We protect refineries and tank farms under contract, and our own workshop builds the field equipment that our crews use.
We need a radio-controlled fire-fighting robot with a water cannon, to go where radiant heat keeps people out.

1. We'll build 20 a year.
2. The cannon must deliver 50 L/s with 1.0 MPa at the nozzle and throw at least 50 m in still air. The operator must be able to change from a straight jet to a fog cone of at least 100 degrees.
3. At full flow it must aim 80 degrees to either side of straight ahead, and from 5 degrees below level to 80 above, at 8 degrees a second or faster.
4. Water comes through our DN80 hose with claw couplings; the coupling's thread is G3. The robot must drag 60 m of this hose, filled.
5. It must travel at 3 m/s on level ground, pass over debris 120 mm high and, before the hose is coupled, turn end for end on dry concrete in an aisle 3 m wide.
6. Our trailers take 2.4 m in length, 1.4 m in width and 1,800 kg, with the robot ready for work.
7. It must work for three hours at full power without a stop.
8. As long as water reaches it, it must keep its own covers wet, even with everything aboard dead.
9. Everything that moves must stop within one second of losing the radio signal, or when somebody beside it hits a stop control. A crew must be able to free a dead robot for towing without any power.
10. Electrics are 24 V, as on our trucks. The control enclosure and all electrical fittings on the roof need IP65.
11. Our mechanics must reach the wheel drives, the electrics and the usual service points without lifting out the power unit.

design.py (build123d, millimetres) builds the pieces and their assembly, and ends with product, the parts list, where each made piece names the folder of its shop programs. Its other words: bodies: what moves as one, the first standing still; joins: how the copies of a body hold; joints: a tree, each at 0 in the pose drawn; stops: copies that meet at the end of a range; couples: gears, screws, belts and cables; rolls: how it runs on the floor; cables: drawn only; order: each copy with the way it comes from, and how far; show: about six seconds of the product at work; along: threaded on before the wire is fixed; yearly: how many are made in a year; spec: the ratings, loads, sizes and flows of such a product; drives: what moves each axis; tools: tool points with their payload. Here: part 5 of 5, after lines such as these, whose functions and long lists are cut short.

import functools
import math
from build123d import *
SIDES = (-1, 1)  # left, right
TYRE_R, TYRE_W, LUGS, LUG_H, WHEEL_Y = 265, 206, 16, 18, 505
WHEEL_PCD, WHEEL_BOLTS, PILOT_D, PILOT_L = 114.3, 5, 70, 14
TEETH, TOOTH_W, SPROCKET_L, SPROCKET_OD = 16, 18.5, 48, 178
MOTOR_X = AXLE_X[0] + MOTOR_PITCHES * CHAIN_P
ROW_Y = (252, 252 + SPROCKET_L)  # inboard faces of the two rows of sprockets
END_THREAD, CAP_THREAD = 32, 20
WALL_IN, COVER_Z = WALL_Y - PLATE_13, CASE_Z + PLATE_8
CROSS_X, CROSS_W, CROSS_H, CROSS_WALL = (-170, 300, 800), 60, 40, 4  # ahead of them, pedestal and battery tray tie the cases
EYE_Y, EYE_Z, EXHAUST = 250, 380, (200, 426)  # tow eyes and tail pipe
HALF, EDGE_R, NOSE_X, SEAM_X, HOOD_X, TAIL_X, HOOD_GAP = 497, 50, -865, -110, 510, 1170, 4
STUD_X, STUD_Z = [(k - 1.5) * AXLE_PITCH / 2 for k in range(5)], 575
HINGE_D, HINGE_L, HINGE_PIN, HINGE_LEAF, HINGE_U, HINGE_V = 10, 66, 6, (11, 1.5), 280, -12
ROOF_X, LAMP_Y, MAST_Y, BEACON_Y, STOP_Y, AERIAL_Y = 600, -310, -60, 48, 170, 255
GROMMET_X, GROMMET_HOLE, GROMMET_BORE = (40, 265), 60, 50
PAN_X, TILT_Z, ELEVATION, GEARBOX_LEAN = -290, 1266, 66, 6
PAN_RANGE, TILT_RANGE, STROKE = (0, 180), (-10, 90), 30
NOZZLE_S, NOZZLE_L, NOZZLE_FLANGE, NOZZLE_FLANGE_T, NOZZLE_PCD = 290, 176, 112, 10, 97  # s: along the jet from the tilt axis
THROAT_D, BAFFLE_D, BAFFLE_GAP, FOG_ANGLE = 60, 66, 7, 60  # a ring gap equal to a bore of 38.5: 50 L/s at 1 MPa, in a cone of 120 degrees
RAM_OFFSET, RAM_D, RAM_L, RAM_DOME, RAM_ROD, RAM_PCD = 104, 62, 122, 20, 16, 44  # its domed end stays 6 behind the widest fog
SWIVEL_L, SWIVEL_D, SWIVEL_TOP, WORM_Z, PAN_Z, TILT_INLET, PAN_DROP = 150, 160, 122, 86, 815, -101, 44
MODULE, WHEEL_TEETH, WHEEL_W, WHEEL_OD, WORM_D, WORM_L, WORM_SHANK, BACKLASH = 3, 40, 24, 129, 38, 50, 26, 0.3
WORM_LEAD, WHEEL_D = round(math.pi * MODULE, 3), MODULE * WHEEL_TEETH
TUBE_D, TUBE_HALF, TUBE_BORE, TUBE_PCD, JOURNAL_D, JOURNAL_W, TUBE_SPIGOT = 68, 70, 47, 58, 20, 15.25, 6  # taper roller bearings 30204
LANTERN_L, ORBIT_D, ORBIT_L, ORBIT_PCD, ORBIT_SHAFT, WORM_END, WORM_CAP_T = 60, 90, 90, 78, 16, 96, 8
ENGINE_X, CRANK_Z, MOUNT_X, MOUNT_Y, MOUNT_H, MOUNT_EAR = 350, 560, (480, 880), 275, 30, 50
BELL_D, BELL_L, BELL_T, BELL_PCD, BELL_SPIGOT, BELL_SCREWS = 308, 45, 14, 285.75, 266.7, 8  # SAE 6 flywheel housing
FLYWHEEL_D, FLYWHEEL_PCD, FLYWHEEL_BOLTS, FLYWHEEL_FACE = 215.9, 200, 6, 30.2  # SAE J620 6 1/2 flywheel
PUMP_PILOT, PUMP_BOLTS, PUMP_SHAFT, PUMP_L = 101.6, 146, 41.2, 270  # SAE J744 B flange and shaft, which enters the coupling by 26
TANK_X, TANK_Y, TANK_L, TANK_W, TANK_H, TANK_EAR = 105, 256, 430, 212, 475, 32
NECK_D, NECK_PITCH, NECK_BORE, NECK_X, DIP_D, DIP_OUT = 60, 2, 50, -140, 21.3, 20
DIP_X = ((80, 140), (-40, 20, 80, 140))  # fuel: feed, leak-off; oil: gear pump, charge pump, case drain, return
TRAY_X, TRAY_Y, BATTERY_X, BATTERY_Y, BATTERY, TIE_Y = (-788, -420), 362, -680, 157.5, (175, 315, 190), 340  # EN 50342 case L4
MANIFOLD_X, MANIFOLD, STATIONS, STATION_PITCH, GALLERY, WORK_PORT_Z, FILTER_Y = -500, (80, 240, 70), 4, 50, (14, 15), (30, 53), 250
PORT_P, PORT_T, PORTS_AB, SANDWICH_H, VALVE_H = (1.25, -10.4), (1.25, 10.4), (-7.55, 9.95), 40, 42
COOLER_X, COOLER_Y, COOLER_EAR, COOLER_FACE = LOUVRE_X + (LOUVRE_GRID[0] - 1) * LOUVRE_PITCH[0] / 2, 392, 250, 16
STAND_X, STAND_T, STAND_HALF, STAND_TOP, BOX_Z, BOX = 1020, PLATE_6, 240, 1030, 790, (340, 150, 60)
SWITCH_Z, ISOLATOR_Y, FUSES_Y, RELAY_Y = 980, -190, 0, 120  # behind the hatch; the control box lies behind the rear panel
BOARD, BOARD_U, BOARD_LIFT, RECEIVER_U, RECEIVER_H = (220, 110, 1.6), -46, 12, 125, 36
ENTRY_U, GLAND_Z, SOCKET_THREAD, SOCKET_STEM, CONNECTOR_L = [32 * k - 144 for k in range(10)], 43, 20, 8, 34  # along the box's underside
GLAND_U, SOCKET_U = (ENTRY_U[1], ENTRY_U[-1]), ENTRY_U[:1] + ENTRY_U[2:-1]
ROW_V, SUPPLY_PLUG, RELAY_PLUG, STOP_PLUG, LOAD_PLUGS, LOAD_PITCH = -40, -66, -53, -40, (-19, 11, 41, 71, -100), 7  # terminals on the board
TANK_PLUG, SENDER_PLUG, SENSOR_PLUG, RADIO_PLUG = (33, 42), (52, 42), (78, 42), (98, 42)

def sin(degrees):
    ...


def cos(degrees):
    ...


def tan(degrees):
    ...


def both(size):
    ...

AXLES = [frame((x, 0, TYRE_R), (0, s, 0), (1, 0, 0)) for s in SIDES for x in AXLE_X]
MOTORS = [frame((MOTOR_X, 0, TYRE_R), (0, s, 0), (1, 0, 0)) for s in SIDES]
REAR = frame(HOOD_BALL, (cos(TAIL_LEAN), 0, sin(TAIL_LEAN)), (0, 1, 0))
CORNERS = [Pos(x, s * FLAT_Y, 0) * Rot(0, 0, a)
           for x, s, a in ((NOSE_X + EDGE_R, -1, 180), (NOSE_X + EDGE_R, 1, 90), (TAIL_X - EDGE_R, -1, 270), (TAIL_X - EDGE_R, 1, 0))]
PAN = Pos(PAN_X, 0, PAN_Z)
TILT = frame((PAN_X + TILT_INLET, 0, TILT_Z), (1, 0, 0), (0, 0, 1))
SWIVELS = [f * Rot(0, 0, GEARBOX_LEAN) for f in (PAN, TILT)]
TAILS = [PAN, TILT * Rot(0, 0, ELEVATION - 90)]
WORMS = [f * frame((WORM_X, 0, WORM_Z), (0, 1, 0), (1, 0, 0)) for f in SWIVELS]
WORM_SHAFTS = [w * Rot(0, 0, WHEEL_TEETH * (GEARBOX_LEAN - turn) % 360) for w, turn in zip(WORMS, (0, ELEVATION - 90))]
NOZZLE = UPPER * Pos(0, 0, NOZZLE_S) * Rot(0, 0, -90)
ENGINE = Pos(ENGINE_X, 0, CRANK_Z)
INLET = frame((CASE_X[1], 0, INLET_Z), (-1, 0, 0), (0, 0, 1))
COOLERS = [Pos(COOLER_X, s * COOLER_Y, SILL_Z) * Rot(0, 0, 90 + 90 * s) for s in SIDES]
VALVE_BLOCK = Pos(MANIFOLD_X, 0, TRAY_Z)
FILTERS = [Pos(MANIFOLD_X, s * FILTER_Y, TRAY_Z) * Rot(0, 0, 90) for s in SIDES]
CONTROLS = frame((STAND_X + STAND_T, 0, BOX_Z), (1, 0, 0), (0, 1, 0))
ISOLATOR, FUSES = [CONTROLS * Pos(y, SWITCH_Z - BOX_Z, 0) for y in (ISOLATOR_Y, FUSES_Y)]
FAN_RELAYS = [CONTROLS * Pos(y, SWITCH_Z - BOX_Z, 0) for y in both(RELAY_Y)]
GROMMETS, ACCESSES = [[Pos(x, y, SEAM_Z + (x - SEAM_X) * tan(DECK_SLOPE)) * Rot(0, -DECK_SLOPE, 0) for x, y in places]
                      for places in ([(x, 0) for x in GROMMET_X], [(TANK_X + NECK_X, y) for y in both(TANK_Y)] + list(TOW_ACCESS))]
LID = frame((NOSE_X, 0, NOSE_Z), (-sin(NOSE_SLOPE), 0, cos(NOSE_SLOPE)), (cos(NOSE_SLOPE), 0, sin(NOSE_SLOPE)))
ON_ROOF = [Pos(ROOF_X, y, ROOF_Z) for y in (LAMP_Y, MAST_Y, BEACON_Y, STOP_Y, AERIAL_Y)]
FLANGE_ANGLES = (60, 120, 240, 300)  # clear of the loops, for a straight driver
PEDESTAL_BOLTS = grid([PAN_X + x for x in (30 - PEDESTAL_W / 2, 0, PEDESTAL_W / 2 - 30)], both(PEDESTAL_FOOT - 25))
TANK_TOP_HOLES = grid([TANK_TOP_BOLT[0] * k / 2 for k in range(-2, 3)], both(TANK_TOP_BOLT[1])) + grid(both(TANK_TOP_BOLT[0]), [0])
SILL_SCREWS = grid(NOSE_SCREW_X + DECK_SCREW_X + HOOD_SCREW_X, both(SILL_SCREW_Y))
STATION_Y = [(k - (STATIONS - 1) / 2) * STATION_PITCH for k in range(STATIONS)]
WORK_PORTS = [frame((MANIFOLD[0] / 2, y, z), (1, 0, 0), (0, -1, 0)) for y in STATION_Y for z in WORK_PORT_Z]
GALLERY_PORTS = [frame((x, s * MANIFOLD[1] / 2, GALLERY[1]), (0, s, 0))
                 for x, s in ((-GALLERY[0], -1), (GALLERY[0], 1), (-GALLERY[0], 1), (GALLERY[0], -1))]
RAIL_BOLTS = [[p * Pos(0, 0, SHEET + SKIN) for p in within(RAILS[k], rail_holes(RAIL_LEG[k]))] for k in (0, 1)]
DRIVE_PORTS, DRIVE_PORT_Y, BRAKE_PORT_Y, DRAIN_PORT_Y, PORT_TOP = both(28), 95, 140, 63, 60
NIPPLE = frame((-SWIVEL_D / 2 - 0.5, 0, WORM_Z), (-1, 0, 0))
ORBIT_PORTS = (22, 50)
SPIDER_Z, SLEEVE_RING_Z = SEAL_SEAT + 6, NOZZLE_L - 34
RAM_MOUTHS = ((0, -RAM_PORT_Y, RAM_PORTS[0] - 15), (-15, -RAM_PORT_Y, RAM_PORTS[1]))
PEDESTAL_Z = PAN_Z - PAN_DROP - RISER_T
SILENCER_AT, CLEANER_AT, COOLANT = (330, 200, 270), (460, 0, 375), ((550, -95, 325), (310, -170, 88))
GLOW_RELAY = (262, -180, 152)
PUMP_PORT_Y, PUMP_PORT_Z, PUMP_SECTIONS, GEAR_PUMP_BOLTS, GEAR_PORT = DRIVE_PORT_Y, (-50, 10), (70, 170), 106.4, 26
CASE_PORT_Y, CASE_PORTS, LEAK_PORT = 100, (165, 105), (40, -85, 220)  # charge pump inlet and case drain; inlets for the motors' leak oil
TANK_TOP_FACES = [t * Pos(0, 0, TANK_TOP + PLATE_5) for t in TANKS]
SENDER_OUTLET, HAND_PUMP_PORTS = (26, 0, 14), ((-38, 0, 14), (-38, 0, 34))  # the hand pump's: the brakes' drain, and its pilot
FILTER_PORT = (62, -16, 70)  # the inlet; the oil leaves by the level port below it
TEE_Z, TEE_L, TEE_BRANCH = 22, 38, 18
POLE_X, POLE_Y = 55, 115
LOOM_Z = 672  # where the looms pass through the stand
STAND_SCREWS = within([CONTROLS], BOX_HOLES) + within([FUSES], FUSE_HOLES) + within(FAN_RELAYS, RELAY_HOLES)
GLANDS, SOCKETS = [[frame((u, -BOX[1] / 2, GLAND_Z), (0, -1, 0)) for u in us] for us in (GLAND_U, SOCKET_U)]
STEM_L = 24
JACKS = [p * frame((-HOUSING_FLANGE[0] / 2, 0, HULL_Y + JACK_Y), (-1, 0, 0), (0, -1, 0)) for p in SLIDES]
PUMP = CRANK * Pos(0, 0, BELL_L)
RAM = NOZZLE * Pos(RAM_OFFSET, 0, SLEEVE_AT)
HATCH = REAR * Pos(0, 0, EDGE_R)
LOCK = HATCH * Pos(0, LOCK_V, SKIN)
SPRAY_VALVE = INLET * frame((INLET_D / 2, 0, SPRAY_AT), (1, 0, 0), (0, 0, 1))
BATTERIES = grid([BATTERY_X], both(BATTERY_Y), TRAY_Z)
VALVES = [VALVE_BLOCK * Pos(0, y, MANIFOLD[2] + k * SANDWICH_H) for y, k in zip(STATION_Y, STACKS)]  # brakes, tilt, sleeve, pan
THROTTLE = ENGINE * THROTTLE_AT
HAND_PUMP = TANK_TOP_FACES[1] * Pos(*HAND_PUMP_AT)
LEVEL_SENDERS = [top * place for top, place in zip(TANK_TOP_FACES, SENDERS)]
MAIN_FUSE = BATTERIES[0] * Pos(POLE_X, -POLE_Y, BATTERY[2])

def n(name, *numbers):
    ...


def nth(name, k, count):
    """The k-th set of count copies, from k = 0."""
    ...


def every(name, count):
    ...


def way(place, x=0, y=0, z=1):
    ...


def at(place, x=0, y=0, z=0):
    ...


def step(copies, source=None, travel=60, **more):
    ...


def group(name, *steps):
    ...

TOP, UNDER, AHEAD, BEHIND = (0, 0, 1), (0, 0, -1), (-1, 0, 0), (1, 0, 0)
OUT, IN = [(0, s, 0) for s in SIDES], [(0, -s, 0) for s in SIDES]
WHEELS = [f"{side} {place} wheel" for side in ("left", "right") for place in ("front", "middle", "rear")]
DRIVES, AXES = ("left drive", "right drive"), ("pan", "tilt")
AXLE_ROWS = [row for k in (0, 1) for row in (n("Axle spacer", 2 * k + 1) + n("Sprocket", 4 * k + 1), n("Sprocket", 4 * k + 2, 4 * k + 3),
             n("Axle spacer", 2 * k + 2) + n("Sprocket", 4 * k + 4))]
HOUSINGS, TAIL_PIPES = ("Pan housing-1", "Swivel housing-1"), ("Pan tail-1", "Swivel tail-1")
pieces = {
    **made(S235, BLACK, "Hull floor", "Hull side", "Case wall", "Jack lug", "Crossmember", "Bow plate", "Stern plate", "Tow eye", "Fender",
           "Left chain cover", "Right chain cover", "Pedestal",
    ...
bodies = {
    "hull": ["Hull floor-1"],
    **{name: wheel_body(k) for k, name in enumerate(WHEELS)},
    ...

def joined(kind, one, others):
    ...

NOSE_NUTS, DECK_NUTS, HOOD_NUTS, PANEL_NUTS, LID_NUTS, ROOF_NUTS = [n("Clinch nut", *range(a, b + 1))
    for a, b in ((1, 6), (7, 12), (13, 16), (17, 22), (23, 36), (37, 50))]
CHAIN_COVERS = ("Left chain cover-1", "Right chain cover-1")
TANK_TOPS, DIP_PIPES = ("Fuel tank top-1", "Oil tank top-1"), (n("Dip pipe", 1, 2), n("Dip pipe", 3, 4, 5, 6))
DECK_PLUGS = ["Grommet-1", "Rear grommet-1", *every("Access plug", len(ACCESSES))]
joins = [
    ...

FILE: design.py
    *[j for k in (0, 1) for j in joined("press", f"Worm-{k + 1}", nth("Worm bearing inner ring", k, 2))],
    *[j for k in (0, 1) for j in joined("press", TAIL_PIPES[k], nth("Swivel bearing inner ring", k, 2) + n("Stop pin", k + 1))],
    *[[HOUSINGS[k], f"Seal liner-{k + 1}", "glue"] for k in (0, 1)],  # retaining compound, which also seals it
    ["Radiator-1", "Duct seal-1", "glue"], ["Oil cooler-1", "Duct seal-2", "glue"],
    ["Nozzle body-1", "Spider-1", "glue"],  # retaining compound; the flow presses it onto its shoulder
    ["Nose front-1", "Nose shell-1", "weld"], *joined("weld", "Hood shell-1", ["Hood front-1", "Hood rear-1", "Roof plate-1"]),
    *joined("weld", "Hood shell-1", every("Cooler duct", 2)), *joined("weld", "Hood rear-1", every("Hinge pin", 2)),
    *[j for k in (1, 2) for j in joined("weld", f"Nose corner-{k}", ["Nose front-1", "Nose shell-1"])
      + joined("weld", f"Hood corner-{k}", ["Hood rear-1", "Hood shell-1"])],
    *joined("weld", "Hatch-1", every("Hinge socket", 2)),
    *joined("press", "Nose shell-1", NOSE_NUTS + LID_NUTS), *joined("press", "Deck shell-1", DECK_NUTS),
    *joined("press", "Hood shell-1", HOOD_NUTS + ROOF_NUTS), *joined("press", "Hood rear-1", PANEL_NUTS),
    ["Deck shell-1", "Deck end-1", "weld"], ["Deck end-1", "Deck seal-1", "glue"],
    ["Nose shell-1", "Nose lid seal-1", "glue"], ["Hood shell-1", "Roof lid seal-1", "glue"],
    *joined("snap", "Deck shell-1", DECK_PLUGS),
]

HATCH_OPEN = 201.1  # it swings over as far as the roof's edge; its hinges hold 6 N m against 1.7 N m of weight
joints = [
    *[{"name": name, "type": "hinge", "on": "hull", "moves": name, "at": at(f, z=y), "axis": (0, -1, 0)}
      for names, frames, y in ((DRIVES, MOTORS, ROW_Y[0]), (WHEELS, AXLES, WHEEL_Y)) for name, f in zip(names, frames)],
    {"name": "pan", "type": "hinge", "on": "hull", "moves": "turret", "at": at(PAN, z=WORM_Z), "axis": TOP, "range": PAN_RANGE},
    {"name": "tilt", "type": "hinge", "on": "turret", "moves": "barrel", "at": at(TILT, z=WORM_Z), "axis": BEHIND,
     "range": [a - ELEVATION for a in TILT_RANGE]},
    *[{"name": f"{name} worm", "type": "hinge", "on": on, "moves": f"{name} worm", "at": at(f), "axis": way(f)}
      for name, on, f in zip(AXES, ("hull", "turret"), WORMS)],
    {"name": "sleeve", "type": "slide", "on": "barrel", "moves": "sleeve", "at": at(NOZZLE, z=SLEEVE_RING_Z), "axis": way(NOZZLE),
     "range": (0, STROKE)},
    {"name": "hatch", "type": "hinge", "on": "hull", "moves": "hatch", "at": at(HATCH, 0, HINGE_V, HINGE_D / 2), "axis": (0, -1, 0),
     "range": (0, HATCH_OPEN), "after": {"lock": 90}, "holds_by": ["Hinge pin-1", "Hinge socket-1"]},
    {"name": "lock", "type": "hinge", "on": "hatch", "moves": "lock", "at": at(LOCK), "axis": way(LOCK), "range": (0, 90),
     "holds_by": ["Lock body-1", "Lock cam-1"]},
]

couples = [
    *[c for k in (0, 1) for c in (
        {"follows": WHEELS[3 * k], "drive": DRIVES[k], "between": [f"Sprocket-{4 * k + 1}", f"Motor sprocket-{k + 1}"],
         "belt": f"Motor chain-{k + 1}"},
        {"follows": WHEELS[3 * k + 1], "drive": DRIVES[k], "between": [f"Sprocket-{4 * k + 2}", f"Motor sprocket-{k + 1}"],
         "belt": f"Middle chain-{k + 1}"},
        {"follows": WHEELS[3 * k + 2], "drive": WHEELS[3 * k + 1], "between": n("Sprocket", 4 * k + 4, 4 * k + 3), "belt": f"Axle chain-{k + 1}"})],
    *[{"follows": f"{name} worm", "drive": name, "ratio": -WHEEL_TEETH, "between": [f"Worm-{k + 1}", f"Worm wheel-{k + 1}"]}
      for k, name in enumerate(AXES)],
]

# Travel: 52 L/min a side turn the 400 cm3 motors at 130 rpm, which is 3.6 m/s. For the stop, the board holds the pumps to 86 % of their stroke:
#   112 rpm and 3.1 m/s. A turn on the spot on dry concrete takes 1,300 N m (24 MPa);
#   28 MPa give 1,500. When the engine's speed sags, the board shortens the pumps' stroke: at full pressure on both sides, to 45 %.
# Pan and tilt: 2.1 L/min turn the worm at 67 rpm. At 4 MPa the motor stalls with 15 N m, which the worm (40 : 1, 41 %) makes 245 N m.
#   The bronze flanks then bear 340 MPa (265 at the rated torque), and a taper bearing the worm's thrust of 4.1 kN.
#   They have no brake: the worm locks itself and the closed valve holds the motor
# Sleeve: 0.24 L/min; at 4 MPa the ram pulls with 1,150 N.
drives = [
    *[{"joint": name, "by": [f"Drive motor-{k + 1}", f"Drive motor shaft-{k + 1}"], "rated": 1300, "peak": 1500, "speed": 670, "brake": True}
      for k, name in enumerate(DRIVES)],
    *[{"joint": name, "by": [f"Monitor motor-{k + 1}", f"Monitor motor shaft-{k + 1}"], "rated": 150, "peak": 245, "speed": 10, "brake": True}
      for k, name in enumerate(AXES)],
    {"joint": "sleeve", "by": ["Ram rod-1", "Ram-1"], "rated": 1000, "peak": 1150, "speed": 8},
]


def axle_steps(k):
    """The unit goes in from outside; what sits on its spline, straight through the port that faces it."""
    i, out, inward = k + 1, OUT[k // 3], IN[k // 3]
    through = lambda y: [(0, inward[1] * (y - WALL_IN + 15), 0), (0, 0, 500)]
    return [group(f"axle {i}", step(f"Axle housing-{i}"), step(n("Bearing cup", i) + n("Bearing cone", i), out), step(f"Axle seal-{i}", out),
                  step(f"Stub axle-{i}", out, 240),
                  step(n("Bearing cup", i + 6) + n("Bearing cone", i + 6), inward, 150), step(f"Lock nut-{i}", inward, 120),
                  step(f"Housing O-ring-{i}", inward, 140)),
            step(f"@axle {i}", out, 260), step(nth("Housing washer", k, 4), out, 140), step(nth("Housing bolt", k, 4), out, 170),
            group(f"jack {i}", step(f"Jack screw-{i}"), step(f"Jack nut-{i}", way(JACKS[k], z=-1), 30)), step(f"@jack {i}", way(JACKS[k]), 30),
            *[step(c, path=through(y + SPROCKET_L)) for c, y in zip(AXLE_ROWS[k], ROW_Y[::-1])],
            step(f"End washer-{i}", path=through(ROW_Y[0])), step(f"End bolt-{i}", path=through(ROW_Y[0] + END_THREAD))]


def drive_steps(k):
    i, out = k + 1, OUT[k]
    return [group(DRIVES[k], step(n("Drive motor", i) + n("Drive motor shaft", i)), step(f"Motor O-ring-{i}", IN[k], 200)),
            step(f"@{DRIVES[k]}", out, 420), step(nth("Motor bolt", k, 4), out, 220), step(f"Motor sprocket-{i}", out, 160),
            step(f"End washer-{i + 6}", out, 90), step(f"End bolt-{i + 6}", out, 120)]


def tank_steps(k):
    i, fittings, nuts = k + 1, [f"Level sender-{k + 1}", *["Hand pump-1"] * k], (n("Panel nut", 8), n("Panel nut", 9, 10))[k]
    return [group(f"tank top {i}", step(TANK_TOPS[k]), step(DIP_PIPES[k], TOP, 520), step(f"Filler neck-{i}", TOP), step(f"Filler cap-{i}", TOP),
                  step(fittings, TOP, 520), step(nuts, UNDER, 520), step((n("Strainer", 1), n("Strainer", 2, 3))[k], UNDER, 100)),
            group(f"tank {i}", step(f"Tank floor-{i}"), *[step(c, TOP, 540) for c in nth("Tank wall", k, 2)], step(f"Tank rim-{i}", TOP),
                  step(f"Oil plug-{i + 4}", UNDER, 20), step(f"Tank gasket-{i}", TOP), step(f"@tank top {i}", TOP, 520),
                  step(nth("Tank top bolt", k, len(TANK_TOP_HOLES)), TOP, 30)),
            step(f"@tank {i}", TOP, 700), step(nth("Tank bolt", k, 4), TOP, 30)]


def swivel_group(k):
    i, nose, out, motor, cap = k + 1, way(SWIVELS[k], z=-1), way(SWIVELS[k]), way(WORMS[k]), way(WORMS[k], z=-1)
    race = lambda kind, j: [f"{kind} bearing outer ring-{2 * k + j}", f"{kind} bearing inner ring-{2 * k + j}"]
    return group(f"{AXES[k]} gearbox",
                 group(f"{AXES[k]} tail", step(TAIL_PIPES[k]), step(f"Stop pin-{i}", out), step(f"Dust O-ring-{i}", nose, 180),
                       step(f"Swivel cover-{i}", nose, 180), step(race("Swivel", 2), nose, 170), step(f"Wheel key-{i}", way(TAILS[k], 1, 0, 0)),
                       step(f"Worm wheel-{i}", nose, 160), *[step("Pan spacer-1", nose, 120)] * (k == 0), step(race("Swivel", 1), nose, 80),
                       step(f"Circlip-{i}", nose), step(nth("Swivel O-ring", k, 2), nose)),
                 step(HOUSINGS[k]), step(f"Seal liner-{i}", out, 170), step(f"Grease nipple-{i}", way(SWIVELS[k] * NIPPLE), 20),
                 step(f"@{AXES[k]} tail", out, 170), step(nth("Swivel cover screw", k, 4), out),
                 step(f"Worm-{i}", motor, 180, lead=WORM_LEAD, at=at(WORMS[k])), step(race("Worm", 1), cap), step(race("Worm", 2), motor),
                 step(f"Worm key-{2 * k + 1}", way(WORM_SHAFTS[k], 1, 0, 0), 20),
                 step(f"Worm coupling-{i}", motor), step(f"Motor lantern-{i}", motor, 80), step(nth("Lantern screw", k, 4), motor, 80),
                 group(f"{AXES[k]} motor", step(n("Monitor motor", i) + n("Monitor motor shaft", i)),
                       step(f"Worm key-{2 * k + 2}", way(WORM_SHAFTS[k], 1, 0, 0), 20)), step(f"@{AXES[k]} motor", motor),
                 step(nth("Monitor motor screw", k, 4), motor, 110), step(f"Worm shim-{i}", cap), step(f"Worm cap-{i}", cap),
                 step(nth("Worm cap screw", k, 4), cap), step([f"Angle sensor-{i}", f"Sensor rotor-{i}"], cap))


def wheel_steps(k):
    i, out, inward = k + 1, OUT[k // 3], IN[k // 3]
    return [group(WHEELS[k], step(f"Tyre-{i}"), step(f"Rim half-{i}", inward, 130), step(f"Rim half-{i + 6}", out, 130),
                  step(nth("Rim bolt", k, WHEEL_BOLTS), out, 130), step(nth("Rim nut", k, WHEEL_BOLTS), inward, 130)),
            step(f"@{WHEELS[k]}", out, 240), step(f"Wheel ring-{i}", out, 110), step(nth("Wheel bolt", k, WHEEL_BOLTS), out, 130),
            step(f"Hub cap-{i}", out, 110), step(f"Hub cap screw-{i}", out, 90)]


JET_WAY, JET_BACK, REAR_WAY, REAR_BACK = way(NOZZLE), way(NOZZLE, z=-1), way(REAR), way(REAR, z=-1)
order = [
    step("Hull floor-1"), step(every("Crossmember", len(CROSS_X)), TOP), step(every("Case wall", 2), TOP, 260), step("Bow plate-1", AHEAD, 200),
    step("Stern plate-1", BEHIND, 200),
    *[s for k in (0, 1) for s in (group(f"side {k + 1}", step(f"Hull side-{k + 1}"), step(nth("Axle ring", k, 3), IN[k]),
      step(nth("Jack lug", k, 3), OUT[k])), step(f"@side {k + 1}", OUT[k]))],
    step(list(CHAIN_COVERS), TOP, 260), step(n("Tow eye", 1, 2), AHEAD),
    step(n("Tow eye", 3, 4), BEHIND), step("Fender-1", TOP),
    step("Front apron-1", AHEAD, 300), step("Rear apron-1", BEHIND, 600), *[step(f"Side apron-{k + 1}", OUT[k // 2], 80) for k in range(4)],
    step(n("Nose corner", 3, 4) + every("Apron corner", 2), UNDER),
    step("Front band-1", AHEAD, 220), step("Rear band-1", BEHIND, 320),
    *[s for k in (0, 1) for s in (group(f"band {k + 1}", step(f"Side band-{k + 1}"), step(nth("Band stud", k, len(STUD_X)), OUT[k], 20)),
                                  step(f"@band {k + 1}", OUT[k]), step(nth("Band nut", k, len(STUD_X)), IN[k], 20))],
    *[step(nth(name, j, 2), way(CORNERS[2 * k + j], 0.7071, 0.7071, 0), 300) for k, name in enumerate(("Front rail", "Rear rail")) for j in (0, 1)],
    *[step(f"Rail bolt-{k + 1}", path=[way(p, z=20), (50, p.position.Y / 10, 0) if way(p) == BEHIND else way(p, z=50), (0, 0, -500)])
      for k, p in enumerate(RAIL_BOLTS[0] + RAIL_BOLTS[1])],

    *[s for k in range(6) for s in axle_steps(k)], *[s for k in (0, 1) for s in drive_steps(k)],
    *[step(every(name, 2), in_place="wound") for name in ("Motor chain", "Middle chain", "Axle chain")],  # each closed by its joining link
    *[step(nth(name, k, count), OUT[k], 30) for k in (0, 1) for name, count in (("Service gasket", 2), ("Service plate", 2), ("Service bolt", 16))],
    *[step(nth(name, k, count), IN[k], 30) for k in (0, 1) for name, count in (("Port gasket", 3), ("Port cover", 3), ("Port bolt", 18))],
    step(every("Belly plate", 3), UNDER, 30), step(every("Belly bolt", 12), UNDER, 30),
    step(n("Oil plug", 1, 2), UNDER, 20), *[step(f"Oil plug-{k + 3}", OUT[k], 20) for k in (0, 1)], step(every("Breather", 2), TOP, 20),

    step("Pedestal-1", TOP, 420), step(every("Pedestal bolt", len(PEDESTAL_BOLTS)), TOP, 30),
    group("inlet", step("Inlet flange-1"), step("Inlet stub-1", AHEAD), step("Spray valve-1", TOP)),
    group("waterway", step("Main pipe-1"), step("Riser flange-1", TOP), step(["Pipe coupling-1", "Coupling sleeve-1"], BEHIND),
          step("Spool pipe-1", BEHIND), step(["Pipe coupling-2", "Coupling sleeve-2"], BEHIND), step("@inlet", BEHIND),
          step("Flange O-ring-1", TOP), swivel_group(0), step("@pan gearbox", TOP),
          *[step(f"Swivel foot screw-{k + 1}", path=[(0, 0, -56), (0, 200 * sin(a), 0)]) for k, a in enumerate(FLANGE_ANGLES)]),
    step("@waterway", TOP, 600), step(every("Riser bolt", 4), TOP), step(every("Inlet bolt", 4), BEHIND), step(every("Coupling screw", 4), TOP),
    step("Inlet gasket-1", BEHIND), step(["Inlet coupling-1", "Hose coupling-1"], BEHIND),

    *tank_steps(0), *tank_steps(1), step(every("Engine mount", 4), TOP), step(every("Mount bolt", 8), TOP, 20),
    group("power unit", step("Engine-1"), step("Throttle actuator-1", OUT[1]), step(every("Throttle screw", 4), OUT[1]),
          step("Flywheel coupling-1", AHEAD), step(every("Flywheel bolt", FLYWHEEL_BOLTS), AHEAD),
          step("Bell housing-1", AHEAD), step(every("Bell screw", BELL_SCREWS), AHEAD), step("Drive pump-1", AHEAD, 80),
          *[step(f"Pump bolt-{k + 1}", path=[(-38, 0, 0), (0, 200 * s, 0)]) for k, s in enumerate(SIDES)], step("Gear pump-1", AHEAD),
          step(every("Gear pump bolt", 2), AHEAD)),
    step("@power unit", TOP, 700), step(every("Engine bolt", 4), TOP, 30),
    step("Air cleaner-1", TOP), step(n("Engine fitting bolt", 3, 4), TOP, 200), step("Silencer-1", TOP),
    step(n("Engine fitting bolt", 1, 2), path=[(0, 0, 24), (0, 100, 0), (0, 0, 300)]),
    step(["Radiator-1", "Oil cooler-1"], TOP, 500), step(every("Cooler bolt", 4), TOP, 30),
    *[step(f"Duct seal-{k + 1}", OUT[k], 20) for k in (0, 1)],
    *[step(f"Fender nut-{k}", path=[(0, 0, -150), (0, 250 * s, 0)]) for k, s in zip((1, 4), SIDES)], step(n("Fender nut", 2, 3), UNDER, 500),
    group("battery tray", step("Battery tray-1"), step("Battery frame-1", TOP)), step("@battery tray", TOP, 300),
    step(every("Tray bolt", 4), TOP, 30),
    group("valve block", step("Manifold-1"), step(["Brake tee-1", "Work port plug-1", *every("Work port fitting", 6)], BEHIND),
          step(n("Gallery fitting", 1, 4), OUT[0]), step(n("Gallery fitting", 2, 3), OUT[1]), step(every("Valve stud", 4), TOP, 20),
          step("Relief valve-1", TOP, 140), step(every("Flow regulator", 3), TOP, 140), step(["Brake valve-1", *every("Solenoid valve", 3)], TOP),
          step(every("Brake valve screw", 4) + every("Valve screw", 8), TOP, 100), step(every("Valve nut", 4), TOP, 20)),
    step("@valve block", TOP, 300), step(every("Manifold screw", 2), TOP, 100), step(every("Oil filter", 2), TOP, 300),
    step(every("Filter bolt", 4), TOP, 20),
    *[step(c, TOP, 300) for c in every("Battery", 2)], step(every("Tie rod", 2), TOP), step(every("Tie nut", 2), TOP, 230),
    step("Battery clamp-1", TOP), step(every("Clamp nut", 2), TOP), step("Main fuse-1", TOP),
    group("controls", step("Control stand-1"), step(["Control box-1", "Fuse box-1", *every("Fan relay", 2)], BEHIND),
          step(every("Box screw", len(STAND_SCREWS)), BEHIND), step(every("Cable gland", len(GLANDS)), UNDER, 20),
          *[step([f"Loom socket-{k + 1}", f"Loom plug-{k + 1}"], UNDER, 20) for k in range(len(SOCKETS))],
          step(["Control board-1", "Radio receiver-1"], BEHIND),
          step(every("Board screw", 8), BEHIND), step("Control box lid-1", BEHIND), step(every("Lid screw", 4), BEHIND), step("Isolator-1", BEHIND),
          step("Panel nut-7", AHEAD)),
    step("@controls", TOP, 500), step(every("Stand bolt", 2), TOP, 30), step(n("Fender nut", 5, 6), UNDER, 20),

    group("nose", step("Nose shell-1"), step("Nose front-1", AHEAD), step(every("Nose corner", 2), (-0.7071, 0, 0.7071)), step(NOSE_NUTS, TOP, 10),
          step(LID_NUTS, way(LID, z=-1), 10)),
    step("@nose", TOP, 400), step("Nose lid seal-1", way(LID)), step("Nose lid-1", way(LID)), step(n("Panel screw", *range(7, 21)), way(LID), 20),
    group("deck", step("Deck shell-1"), step(DECK_NUTS, TOP, 10), step("Deck end-1", BEHIND), step("Deck seal-1", BEHIND),
          step(DECK_PLUGS, way(GROMMETS[0]))),
    step("@deck", TOP, 450),
    group("hood", step("Hood shell-1"), step(ROOF_NUTS, UNDER, 10),
          step("Hood front-1", AHEAD), step("Hood rear-1", BEHIND), step(every("Hood corner", 2), (0.7071, 0, 0.7071)),
          step("Roof plate-1", UNDER), step("Hatch-1", REAR_WAY), *[step([f"Hinge pin-{k}", f"Hinge socket-{k}"], REAR_WAY) for k in (1, 2)],
          step(HOOD_NUTS, TOP, 10), step(PANEL_NUTS, REAR_BACK, 10),
          *[step(f"Cooler duct-{k + 1}", path=[(0, 0, 6), (0, IN[k][1] * 120, 0), (0, 0, -460)]) for k in (0, 1)],
          step("Lock body-1", REAR_WAY), step("Panel nut-6", REAR_BACK), step("Lock cam-1", REAR_BACK),
          step(["Lamp foot-1", "Spray mast-1", "Beacon-1", "Stop button-1", "Aerial-1"], TOP), step(["Lamp dome-1", "Deflector-1"], TOP),
          step(every("Panel nut", 5), UNDER)),
    step("@hood", TOP, 520), step(every("Sill screw", len(SILL_SCREWS)), UNDER, 30), step("Rear panel-1", REAR_WAY),
    step(every("Panel screw", 6), REAR_WAY), step("Roof lid seal-1", TOP), step("Roof lid-1", TOP), step(n("Panel screw", *range(21, 35)), TOP, 20),

    step("Flange O-ring-3", TOP), step("Lower bend-1", TOP), step(nth("Bend screw", 0, 4), TOP, 40),
    step("Flange O-ring-2", BEHIND), swivel_group(1), step("@tilt gearbox", BEHIND), step(nth("Bend screw", 1, 4), AHEAD, 40),
    step("Flange O-ring-4", BEHIND), step("Upper bend-1", BEHIND, 20), step(nth("Bend screw", 2, 4), BEHIND, 250),
    group("nozzle", step("Nozzle body-1"), step("Spider-1", JET_BACK), step("Baffle-1", JET_WAY, 200), step("Baffle nut-1", JET_BACK),
          step("Sleeve O-ring-1", JET_WAY), step("Flange O-ring-5", JET_BACK)),
    step("@nozzle", JET_WAY), step("Ram lug-1", JET_WAY, 200), step(every("Nozzle screw", 4), JET_WAY, 40),
    group("sleeve", step("Sleeve-1"), step("Fog ring-1", JET_WAY), step("Sleeve yoke-1", JET_BACK), step(every("Yoke screw", 4), JET_BACK),
          step(["Ram-1", "Ram rod-1"], JET_WAY, 120), step(every("Ram screw", 4), JET_BACK)),
    step("@sleeve", JET_WAY, 200), step("Ram nut-1", JET_BACK, 20),

    *[s for k in range(6) for s in wheel_steps(k)],
]


def run(d, finish, *corners, bend=3.3):
    """A line in the hull through corners, each rounded to bend diameters."""
    points, through = [Vector(c) for c in corners], []
    ways = [(b - a).normalized() for a, b in zip(points, points[1:])]
    stops = [(points[0], ways[0])]
    for p, a, b in zip(points[1:], ways, ways[1:]):
        back = bend * d * tan(a.get_angle(b) / 2)
        stops += [(p - a * back, a), (p + b * back, b)]
    for p, heading in [*stops, (points[-1], ways[-1])]:
        if not through or (p - Vector(through[-1][1])).dot(heading) > 1:
            through.append(["hull", tuple(round(v, 1) for v in p), tuple(round(v, 3) for v in heading)])
    return {"d": d, "finish": finish, "through": through}


def then(line, *points):
    """The same line carried on over a joint."""
    return {**line, "through": line["through"] + [list(p) for p in points]}


def work_line(port, *corners):
    """From a work port's fitting straight up past the valves, and on through corners."""
    start = VALVE_BLOCK * WORK_PORTS[port]
    x, y, z = RISE_X[port % 2], *at(start)[1:]
    return run(10, HOSE, at(start, z=18), (x, y, z), (x, y, 600), *corners)


def fused(u, z, *corners):
    """Corners from the fuse box's underside forward through the stand's upper window."""
    x, y, bottom = at(FUSES, u, -30, 20)
    return [(x, y, bottom), (x, y, z), (LOOM_X - 10, y, z), *corners]


def terminal(load):
    """Where the board's k-th load is wired, four to a block; the last block lies ahead of the stop loop."""
    return LOAD_PLUGS[load // 4] + load % 4 * LOAD_PITCH, ROW_V


def on_board(x, v, z=BOARD[2]):
    return at(CONTROLS, BOARD_U + x, v, BOARD_LIFT + z)


def lead(socket, core, start, *corners, d=4.5):
    """Wires from a terminal to a socket's back, and a lead from its plug forward through the stand's lower window."""
    u, depth, z = SOCKET_U[socket] + 3.3 * sin(90 * core), GLAND_Z - 3.3 * cos(90 * core), LOOM_Z - 7 - 3.5 * core
    back, end = SOCKET_STEM - BOX[1] / 2, -BOX[1] / 2 - CONNECTOR_L
    return [run(d - 1.5, WIRE, on_board(*start), on_board(*start, depth - BOARD_LIFT), *[at(CONTROLS, u, back + v, depth) for v in (2 * d + 4, 0)]),
            run(d, WIRE, at(CONTROLS, u, end, depth), at(CONTROLS, u, z - BOX_Z, depth), (LOOM_X, u, z), *corners)]


def glanded(k):
    """Corners from a gland down and forward through the stand's lower window."""
    return [at(CONTROLS, GLAND_U[k], LOOM_Z - 12 - BOX_Z, GLAND_Z), (LOOM_X - 7, GLAND_U[k], LOOM_Z - 12)]


def slack(x, y, low):
    """From under the pedestal up to a clip below the deck at x, and down again into a free loop."""
    return [(-150, y, UNDER_PEDESTAL), (-150, y, 945), (x, y, 945), (x, y, low)]


def along_arch(t, aside, angle):
    """A point beside the arch of the ram's hoses, at an angle round it."""
    ahead = ARCH % t
    across = ahead.cross(Vector(0, 1, 0)).normalized()
    return ARCH @ t + (across * cos(angle) + ahead.cross(across) * sin(angle)) * aside


def spiral(strand):
    """One of the strands that lie side by side in the spiral wrap's band."""
    point = lambda k: along_arch((k + 2 * strand / 3 + 0.1) / (4 * WRAP_TURNS + 3), 16.5, 90 * k)
    return {"d": 8, "finish": "#d0141c plastic", "through": [["hull", at(Pos(point(k))), at(Pos((point(k + 0.05) - point(k - 0.05)).normalized()))]
            for k in range(4 * WRAP_TURNS + 1)]}


def forward(k, *corners):
    """The k-th lead of the loom that runs along the engine's left side and between the tanks."""
    z = 800 + 6 * k
    return [(LOOM_X, -268, z), (400, -268, z), (345, -135, z), *corners]


def to_roof(k, x):
    z = 1046 + 6 * k
    return [(LOOM_X, 105, 850), (LOOM_X, 105, z), (x, 105, z), (ROOF_X, ON_ROOF[k].position.Y, z), at(ON_ROOF[k], z=-STEM_L)]


HOSE, WIRE, RED_WIRE, LOOM_X = "black rubber", "black plastic", "red plastic", 995
PUMP_OUT = [[at(PUMP, -s * PUMP_PORT_Y, y, 250) for y in PUMP_PORT_Z] for s in SIDES]
DIPS = [[at(top, x, 0, DIP_OUT) for x in xs] for top, xs in zip(TANK_TOP_FACES, DIP_X)]
RETURN_END, PILOT_END, DRAIN_END = [at(VALVE_BLOCK * port, z=18) for port in GALLERY_PORTS[1:]]
RETURN_IN, RETURN_OUT = at(FILTERS[1], *FILTER_PORT), at(FILTERS[1], 58, *GALLERY)
HAND_DRAIN, HAND_PILOT = [at(HAND_PUMP, *port) for port in HAND_PUMP_PORTS]
POLES = [at(b, POLE_X, y, BATTERY[2] + 20) for b in BATTERIES for y in both(POLE_Y)]

ORBIT_MOUTHS = [[(at(w, -ORBIT_D / 2 - 12, 0, TUBE_HALF + LANTERN_L + z), way(w, 1, 0, 0)) for z in ORBIT_PORTS] for w in WORMS]
SENSOR_ENDS = [at(w, z=-TUBE_HALF - WORM_CAP_T - 38) for w in WORMS]
GEAR_PORTS = [at(PUMP, x, 62, PUMP_L + 55) for x in both(GEAR_PORT)]
GEAR_X, GLOW = GEAR_PORTS[0][0], at(ENGINE, *GLOW_RELAY)
RISE_X, (TILT_HOLE, RAM_HOLE) = [MANIFOLD_X + MANIFOLD[0] / 2 + out for out in (66, 52)], GROMMET_X
TEE, UNDER_PEDESTAL, WRAP_TURNS = VALVE_BLOCK * WORK_PORTS[0], PEDESTAL_Z - 55, 8
ARCH = Edge.make_spline([(RAM_HOLE, 0, 1045), (RAM_HOLE + 8, 5, 1220), (105, 60, 1415)], [TOP, (-0.75, 0.25, 0.6)])
TILT_SENSOR_LEAD = lead(4, 0, (SENSOR_PLUG[0] - 14, SENSOR_PLUG[1]),
                        *forward(6, (TILT_HOLE + 14, -135, 836), (TILT_HOLE + 14, 0, 900), (TILT_HOLE + 14, 0, 1018)))

# Supply: two 12 V 90 Ah batteries in series and the 40 A alternator give 24 V. From a 250 A fuse on the plus pole, 35 mm2 run
#   to the isolator, and on to the starter (200 A) and the fuse box; minus goes to the engine block. Every thinner lead has its fuse
#   there: alternator 50 A on 6 mm2, radiator fan (15 A) 20 A, control board 15 A, oil cooler's fan (7 A) 10 A.
# Board: one regulator gives 5 V, 0.2 A for controller and receiver; a second gives 5 V to the two angle sensors and the two level senders,
#   each behind a resettable 0.1 A fuse. Every input has a series resistor and a clamp. It reads the engine's speed, coolant and oil pressure,
#   both tanks' levels and the oil's temperature, and the receiver sends them back to the operator.
# Stop: the receiver's two relays and the button on the roof lie in series in the 24 V line of all that moves. The operator's stop, 0.2 s
#   without signal or the button opens it, whatever the controller does: the pumps centre, the brakes close, the valves shut, the fuel is cut
#   and the fans stop. Sprinkler, beacon, lamp and glow relay are fed ahead of it; the spray valve is open without current, so a dead robot is cooled.
# Drivers, one 2 A fuse, transistor and diode for each load. Behind the stop: pump controls 4 x 0.8 A; brake, pan, tilt and sleeve valves 7 x 1.2 A;
#   throttle 1.5 A; fuel solenoid 0.8 A; starter relay 0.3 A; fan relays 2 x 0.15 A. Ahead of it: spray valve 0.4 A; glow relay 0.3 A;
#   beacon and lamp 0.5 A. Opposed coils work in turn, so 10.6 A flow at most. Each lead has two cores for every coil.
# Engine: the board preheats and starts it at idle (850 rpm), and pulses the throttle actuator up to 2400 rpm for work.
#   A fan runs only while the engine does: the radiator's over 85 C of coolant, the oil cooler's over 50 C of oil.
# Drive oil, HVLP 32: each section of the tandem pump drives one wheel motor in a closed loop. Its charge pump draws from the right tank;
#   the motors' leak oil goes to the pump's case, and that drains to the tank. The left tank holds fuel. Each holds 40 L.
# Working oil: the gear pump, sized for monitor and brakes, sends 19 L/min through a filter to the manifold. What they don't take
#   passes the relief valve at 4 MPa (1.3 kW) and returns through the second filter and the cooler. Port A of the brake valve frees both brakes;
#   at rest they drain to the tank by a line of their own, in which nothing else flows.
# Towing, without engine or current: through two hand holes in the deck, open both bypass valves on the drive pump, push in the hand pump's
#   small knob and give its palm knob ten strokes (280 N at 2.5 MPa). The robot then rolls with about 1 kN, at a walking pace.
# Air: both fans draw through the slots in bow, stern and sides (0.17 m2), and blow through core and duct out of the louvres (0.043 m2 a side).
#   The radiator's 0.5 m3/s take 25 kW at 45 K and lose 260 Pa on the way; its fan gives 280.
# Slack: the monitor's hoses slide in their grommets and draw on free loops under the deck. Pan and tilt take up to 300 mm of the tilt hoses'
#   390 and 400 of the ram hoses' 480. The tilt sensor's loop lies on the deck.
# The hood comes off once its plug, the aerial's and the sprinkler's quick coupling are pulled, through rear panel and roof lid.
# Hoses and leads are drawn from port to port, without their unions, reducers, lugs and ties; the exhaust is a lagged metal hose
cables = [
    # drive loops, leak oil and brakes
    *[run(20, HOSE, p, (MOTOR_X - dx, p[1], p[2]), (MOTOR_X - dx, p[1], TYRE_R + PORT_TOP), bend=6.5)
      for side in PUMP_OUT for p, dx in zip(side, DRIVE_PORTS)],
    *[run(10, HOSE, (MOTOR_X, s * DRAIN_PORT_Y, TYRE_R + PORT_TOP), (MOTOR_X, s * DRAIN_PORT_Y, 430), (20, s * DRAIN_PORT_Y, 430), (*p[:2], 430), p)
      for s in SIDES for p in [at(PUMP, -s * LEAK_PORT[0], *LEAK_PORT[1:])]],
    *[run(d, HOSE, p, (p[0], TANK_Y, 985), (p[0], CASE_PORT_Y, 985), at(PUMP, -CASE_PORT_Y, 40, z))
      for d, p, z in zip((20, 18), DIPS[1][1:], CASE_PORTS)],
    run(10, HOSE, at(TEE, TEE_BRANCH, 0, TEE_Z), *[(x, -BRAKE_PORT_Y, at(TEE)[2]) for x in (at(TEE, z=TEE_Z)[0], MOTOR_X)],
        (MOTOR_X, -BRAKE_PORT_Y, TYRE_R + PORT_TOP)),
    run(10, HOSE, at(TEE, z=TEE_L), at(TEE, z=TEE_L + 36), (-386, BRAKE_PORT_Y, 420), (MOTOR_X, BRAKE_PORT_Y, 420),
        (MOTOR_X, BRAKE_PORT_Y, TYRE_R + PORT_TOP)),
    # the brake valve's own drain, and the pilot that resets the hand pump
    run(10, HOSE, DRAIN_END, (DRAIN_END[0], -172, DRAIN_END[2]), (-419, -172, DRAIN_END[2]), (-419, -172, 610), (-445, -140, 665),
        (-445, HAND_DRAIN[1], 665), (-145, HAND_DRAIN[1], 665), (-145, *HAND_DRAIN[1:]), HAND_DRAIN),
    run(8, HOSE, PILOT_END, (PILOT_END[0], 165, PILOT_END[2]), (-568, 165, PILOT_END[2]), (-568, 165, 690), (-568, HAND_PILOT[1], 690),
        (-165, HAND_PILOT[1], 690), (-165, *HAND_PILOT[1:]), HAND_PILOT),
    # gear pump circuit
    run(22, HOSE, DIPS[1][0], (65, TANK_Y, 990), (GEAR_X, 118, 975), (GEAR_X, 118, 800), (GEAR_X, GEAR_PORT, 690), GEAR_PORTS[0]),
    run(16, HOSE, GEAR_PORTS[1], (GEAR_X, -GEAR_PORT, 680), (-150, -115, 645), (-400, -115, 645), (-484, -188, 610), at(FILTERS[0], *FILTER_PORT)),
    run(14, HOSE, at(FILTERS[0], 58, *GALLERY), at(VALVE_BLOCK * GALLERY_PORTS[0], z=18)),
    run(14, HOSE, RETURN_END, *[(RETURN_END[0], 185, z) for z in (RETURN_END[2], 665)], (*RETURN_IN[:2], 665), RETURN_IN),
    run(16, HOSE, RETURN_OUT, *[(RETURN_OUT[0], 357, z) for z in (RETURN_OUT[2], 660)], (-400, 395, 660), (400, 395, 660), (480, 272, 648),
        (COOLER_X + 190, 272, 648), at(COOLERS[1], -190, 65, 28), bend=3.1),
    run(16, HOSE, at(COOLERS[1], 190, 65, 402), (COOLER_X - 190, 265, 1022), (545, TANK_Y, 940), (420, TANK_Y, 940), (350, TANK_Y, 995),
        (245, TANK_Y, 995), DIPS[1][3]),
    # pan motor
    *[work_line(6 + k, (-420, p[1] - 6, 740), (-420, p[1] - 6, 850), (p[0] - 60, p[1] - 6, p[2]), p) for k, (p, _) in enumerate(ORBIT_MOUTHS[0])],
    # tilt motor and its sensor, through the front grommet
    *[then(work_line(2 + k, (RISE_X[k], y, UNDER_PEDESTAL), *slack(-75, y, 745), (TILT_HOLE, y, 745), (TILT_HOLE, 7 - 14 * k, 900),
                     (TILT_HOLE, 7 - 14 * k, 1016)),
           ("hull", (0, -12 - 16 * k, 1072), (-1, -0.4, 0.4)), ("turret", (-235, -150 - 26 * k, 1190), (-1, 0, 0.3)), ("turret", p, heading))
      for k, (p, heading) in enumerate(ORBIT_MOUTHS[1]) for y in [-62 - 14 * k]],
    TILT_SENSOR_LEAD[0],
    then(TILT_SENSOR_LEAD[1], ("hull", (110, 20, 1045), (1, 0.2, 0)), ("hull", (185, -30, 1040), (0, -1, 0)), ("hull", (70, -60, 1068), AHEAD),
         ("turret", (-270, 135, 1240), (0, 0, 1)), ("turret", SENSOR_ENDS[1], way(WORMS[1]))),
    # sleeve ram, through the rear grommet, in a spiral wrap; its hoses pass the nozzle on either side
    *[then(work_line(4 + k, (RISE_X[k], y, UNDER_PEDESTAL), *slack(45, y, 720), (x, y, 720), (x, 0, 880), (x, 0, 1036)),
           *[("hull", at(Pos(along_arch(t, 7, 180 * k))), at(Pos(ARCH % t))) for t in (0.25, 0.5, 0.75, 1)],
           *[("sleeve", at(NOZZLE, *p), way(NOZZLE, *heading)) for p, heading in round_nozzle], ("sleeve", at(RAM, *RAM_MOUTHS[k]), way(RAM, *into)))
      for k, (round_nozzle, into) in enumerate((([((5, 190, -22), (0.4, -1, 0)), ((RAM_OFFSET - 12, 15, -40), (0.2, -1, 0))], (0, 0, 1)),
          ([((-72, 40, 108), (0, -1, 0.4)), ((-25, -70, 120), (1, -0.2, 0))], (1, 0, 0))))
      for x, y in [(RAM_HOLE - 7 + 14 * k, 62 + 14 * k)]],
    *[spiral(strand) for strand in range(4)],
    # engine: fuel and leak-off, which cross ahead of it and stay 130 below the exhaust manifold; coolant, air, exhaust
    *[run(10, HOSE, p, (p[0], p[1], 980), (p[0] + 60, -115 + 15 * k, 980), (x, -115 + 15 * k, 880), (x, -115 + 15 * k, 750 + 15 * k),
          (x, 185, 750 + 15 * k), (x, 185, CRANK_Z + z), at(ENGINE, 200, 185, z))
      for k, p in enumerate(DIPS[0]) for x, z in [(ENGINE_X - 17 + 14 * k, 45 + 25 * k)]],
    run(28, HOSE, at(COOLERS[0], 190, 65, 402), (COOLER_X + 190, -230, 1022), (900, -95, 1000), at(ENGINE, *COOLANT[0])),
    run(28, HOSE, at(COOLERS[0], -190, 65, 28), (COOLER_X - 190, -285, 648), (660, -212, 648), at(ENGINE, *COOLANT[1])),
    run(40, HOSE, at(ENGINE * Pos(CLEANER_AT), -90, -140, 50), at(ENGINE, CLEANER_AT[0] - 90, -140, 290)),
    run(40, "grey steel", at(ENGINE * Pos(SILENCER_AT), 250, 0, 20), (930, *EXHAUST), (TAIL_X - 20, *EXHAUST)),
    # water: the sprinkler's feed and the supply hose
    run(16, HOSE, at(SPRAY_VALVE, z=80), (1026, 0, 540), (975, -60, 640), (975, -195, 880), (ROOF_X, -195, 880), (ROOF_X, MAST_Y, 980),
        at(ON_ROOF[1], z=-40)),
    {"d": 86, "finish": "#c8b49a fabric",
     "through": [["hull", at(INLET, z=-240), BEHIND], ["hull", (1650, 0, 205), (1, 0, -0.45)], ["hull", (2150, 0, 43), BEHIND]]},
    # battery leads
    run(12, WIRE, POLES[1], (-625, POLES[1][1], 660), (-625, POLES[2][1], 660), POLES[2]),
    run(12, RED_WIRE, at(MAIN_FUSE, 0, 25, 34), at(MAIN_FUSE, 0, 25, 78), (-625, -400, 675), (400, -400, 665), (460, -290, 590), (950, -290, 590),
        (950, -290, SWITCH_Z - 7), (950, ISOLATOR_Y, SWITCH_Z - 7), at(ISOLATOR, 0, -7, -STEM_L)),
    run(12, RED_WIRE, at(ISOLATOR, -6, 5, -STEM_L), (900, ISOLATOR_Y - 6, SWITCH_Z + 5), (820, -225, 920), (540, -225, 920), (505, -195, 760),
        at(ENGINE, 155, -195, 110)),
    run(12, WIRE, POLES[3], (-625, POLES[3][1], 690), (-625, 420, 690), (365, 420, 690), (365, 110, 735), at(ENGINE, 70, 110, 175)),
    # fuse box: plus, alternator, minus, and both fans by way of their relays
    run(12, RED_WIRE, *fused(-37, 908, (945, -37, 908), (945, ISOLATOR_Y + 6, SWITCH_Z + 5), at(ISOLATOR, 6, 5, -STEM_L))),
    run(6, RED_WIRE, *fused(36, 922, (945, 36, 870), (945, -185, 825), (860, -185, 825), at(ENGINE, 510, -185, 230))),
    run(6, WIRE, *fused(12, 922, (960, 60, 810), at(ENGINE, 565, 60, 250))),
    *[run(6, WIRE, at(FUSES, s * 24, -30, 34), at(FUSES, s * 24, -55, 34), at(relay, -s * 9, -55, 34), at(relay, -s * 9, -15, 34))
      for s, relay in zip(SIDES, FAN_RELAYS)],
    *[run(6, WIRE, (x, y, z), (x, y, 898), (LOOM_X - 10, y, 898), (LOOM_X - 10, s * 268, 898), at(cooler, 0, 90, 300), at(cooler, 0, 90, 265))
      for s, relay, cooler in zip(SIDES, FAN_RELAYS, COOLERS) for x, y, z in [at(relay, s * 9, -15, 24)]],
    # looms from the control box
    run(8, WIRE, on_board(SUPPLY_PLUG, ROW_V), on_board(SUPPLY_PLUG, ROW_V, GLAND_Z - BOARD_LIFT), *glanded(0), *fused(-12, 910)[::-1]),
    *[part for k, x in enumerate(at(PUMP, z=z + 50)[0] for z in PUMP_SECTIONS)
      for part in lead(0, k, terminal(2 * k), *forward(k, (x, -135, 800 + 6 * k), (x, -25, 700), (x, -25, CRANK_Z + 110)))],
    *[part for k, y in enumerate(STATION_Y) for z in [UNDER_PEDESTAL + 6 * k]
      for part in lead(1 + k // 2, k % 2, terminal(4 + 2 * k),
                       *forward(2 + k, (-96 - 8 * k, -135, 812 + 6 * k), (-140 - 6 * k, -124, z), (MANIFOLD_X, -124, z),
                                at(VALVES[k], z=VALVE_H + 70), at(VALVES[k], z=VALVE_H + 22)))],
    *lead(1, 2, terminal(16), (LOOM_X, -85, 600), (1026, -85, 444), at(SPRAY_VALVE, 0, 40, 34)),
    *lead(3, 0, terminal(13), (LOOM_X, -262, 770), (545, -262, 770), (545, -195, 720), at(ENGINE, 195, -195, 110)),
    *lead(3, 1, terminal(12), (LOOM_X, 270, 700), (850, 270, 700), (810, 185, 680), at(ENGINE, 420, 185, 120)),
    *lead(3, 2, terminal(5), (LOOM_X, 270, 735), (730, 270, 735), at(THROTTLE, 0, 85, 22), at(THROTTLE, 0, 44, 22)),
    *lead(3, 3, terminal(17), (LOOM_X, -262, 762), (GLOW[0], -262, 762), (GLOW[0], -262, GLOW[2]), GLOW),
    *lead(6, 2, SENDER_PLUG, (975, 110, 680), at(ENGINE, 580, 110, 120)),
    *[part for k, relay in enumerate(FAN_RELAYS) for x, y, z in [at(relay, 0, -15, 14)]
      for part in lead(6, k, terminal(14 + k), (LOOM_X, y, 912), (x, y, 912), (x, y, z))],
    *[part for k, sender in enumerate(LEVEL_SENDERS) for x, y, z in [at(sender, *SENDER_OUTLET)]
      for part in lead(7, k, (TANK_PLUG[0] - 10.5 * k, TANK_PLUG[1]), *forward(8 + k, (357, -135, z), (357, y, z), (x, y, z)))],
    *lead(4, 1, SENSOR_PLUG, *forward(7, (-130, -135, 842), (-130, -150, PAN_Z + WORM_Z), (SENSOR_ENDS[0][0] + 4, -150, PAN_Z + WORM_Z),
          SENSOR_ENDS[0])),
    *[part for core, k, start, d in ((0, 0, terminal(19), 4.5), (1, 2, terminal(18), 4.5), (2.5, 3, (STOP_PLUG, ROW_V - 7), 6.5))
      for part in lead(5, core, start, *to_roof(k, 655), d=d)],  # 2 x 1.5 mm2 to the stop button
    # receiver: aerial, stop relays and data
    run(5, WIRE, at(CONTROLS, GLAND_U[1], -38, GLAND_Z), *glanded(1), *to_roof(4, 655)),
    *[run(d, WIRE, at(CONTROLS, RECEIVER_U - 22, v, BOARD_LIFT + 22), on_board(*end, 22), on_board(*end))
      for d, v, end in ((5, -10, (RELAY_PLUG, ROW_V)), (3, 30, RADIO_PLUG))],
]

product = {
    "name": "Six-wheeled fire-fighting robot with water monitor",
    "yearly": 20,
    "pieces": pieces,
    "bodies": bodies,
    "joins": joins,
    "joints": joints,
    "stops": [{"joint": "hatch", "at": 0, "between": ["Hatch-1", "Hood rear-1"]},
              {"joint": "hatch", "at": HATCH_OPEN, "between": ["Hatch-1", "Hood rear-1"]}],
    "couples": couples,
    "drives": drives,
    "tools": [{"on": "Nozzle body-1", "at": at(NOZZLE, z=NOZZLE_L), "payload_kg": 3}],  # the water in the barrel
    "rolls": {"along": AHEAD, "wheels": [[name, f"Tyre-{k + 1}"] for k, name in enumerate(WHEELS)]},
    "cables": cables,
    "order": order,
    "show": [
        {"move": {"roll": 900, "left drive": 195, "right drive": 195, "pan": 90, "tilt": -45}, "seconds": 2},
        {"move": {"sleeve": STROKE, "tilt": -65}, "light": True, "seconds": 1},
        {"move": {"pan": 150, "tilt": -30}, "seconds": 1.5},
        {"move": {"pan": 0, "tilt": 0, "sleeve": 0}, "seconds": 2},
    ],
    "spec": {
        "grams": 1500000,
        "volts": 24,
        "ip": 65,  # of the control box and the roof's fittings; the hull is open to air and drained
        "mates": [["Inlet flange-1", "G3"]],
        "flows": [{"of": "water", "bar": 10, "in": at(INLET, z=-230), "out": at(NOZZLE, THROAT_D / 2 - 4, 0, NOZZLE_L - 20)}],
        "loads": [{"on": "Nozzle body-1", "newtons": 2200, "way": JET_BACK, "at": at(NOZZLE, z=NOZZLE_L)}],  # the jet's reaction at 50 L/s and 1 MPa
    },
}
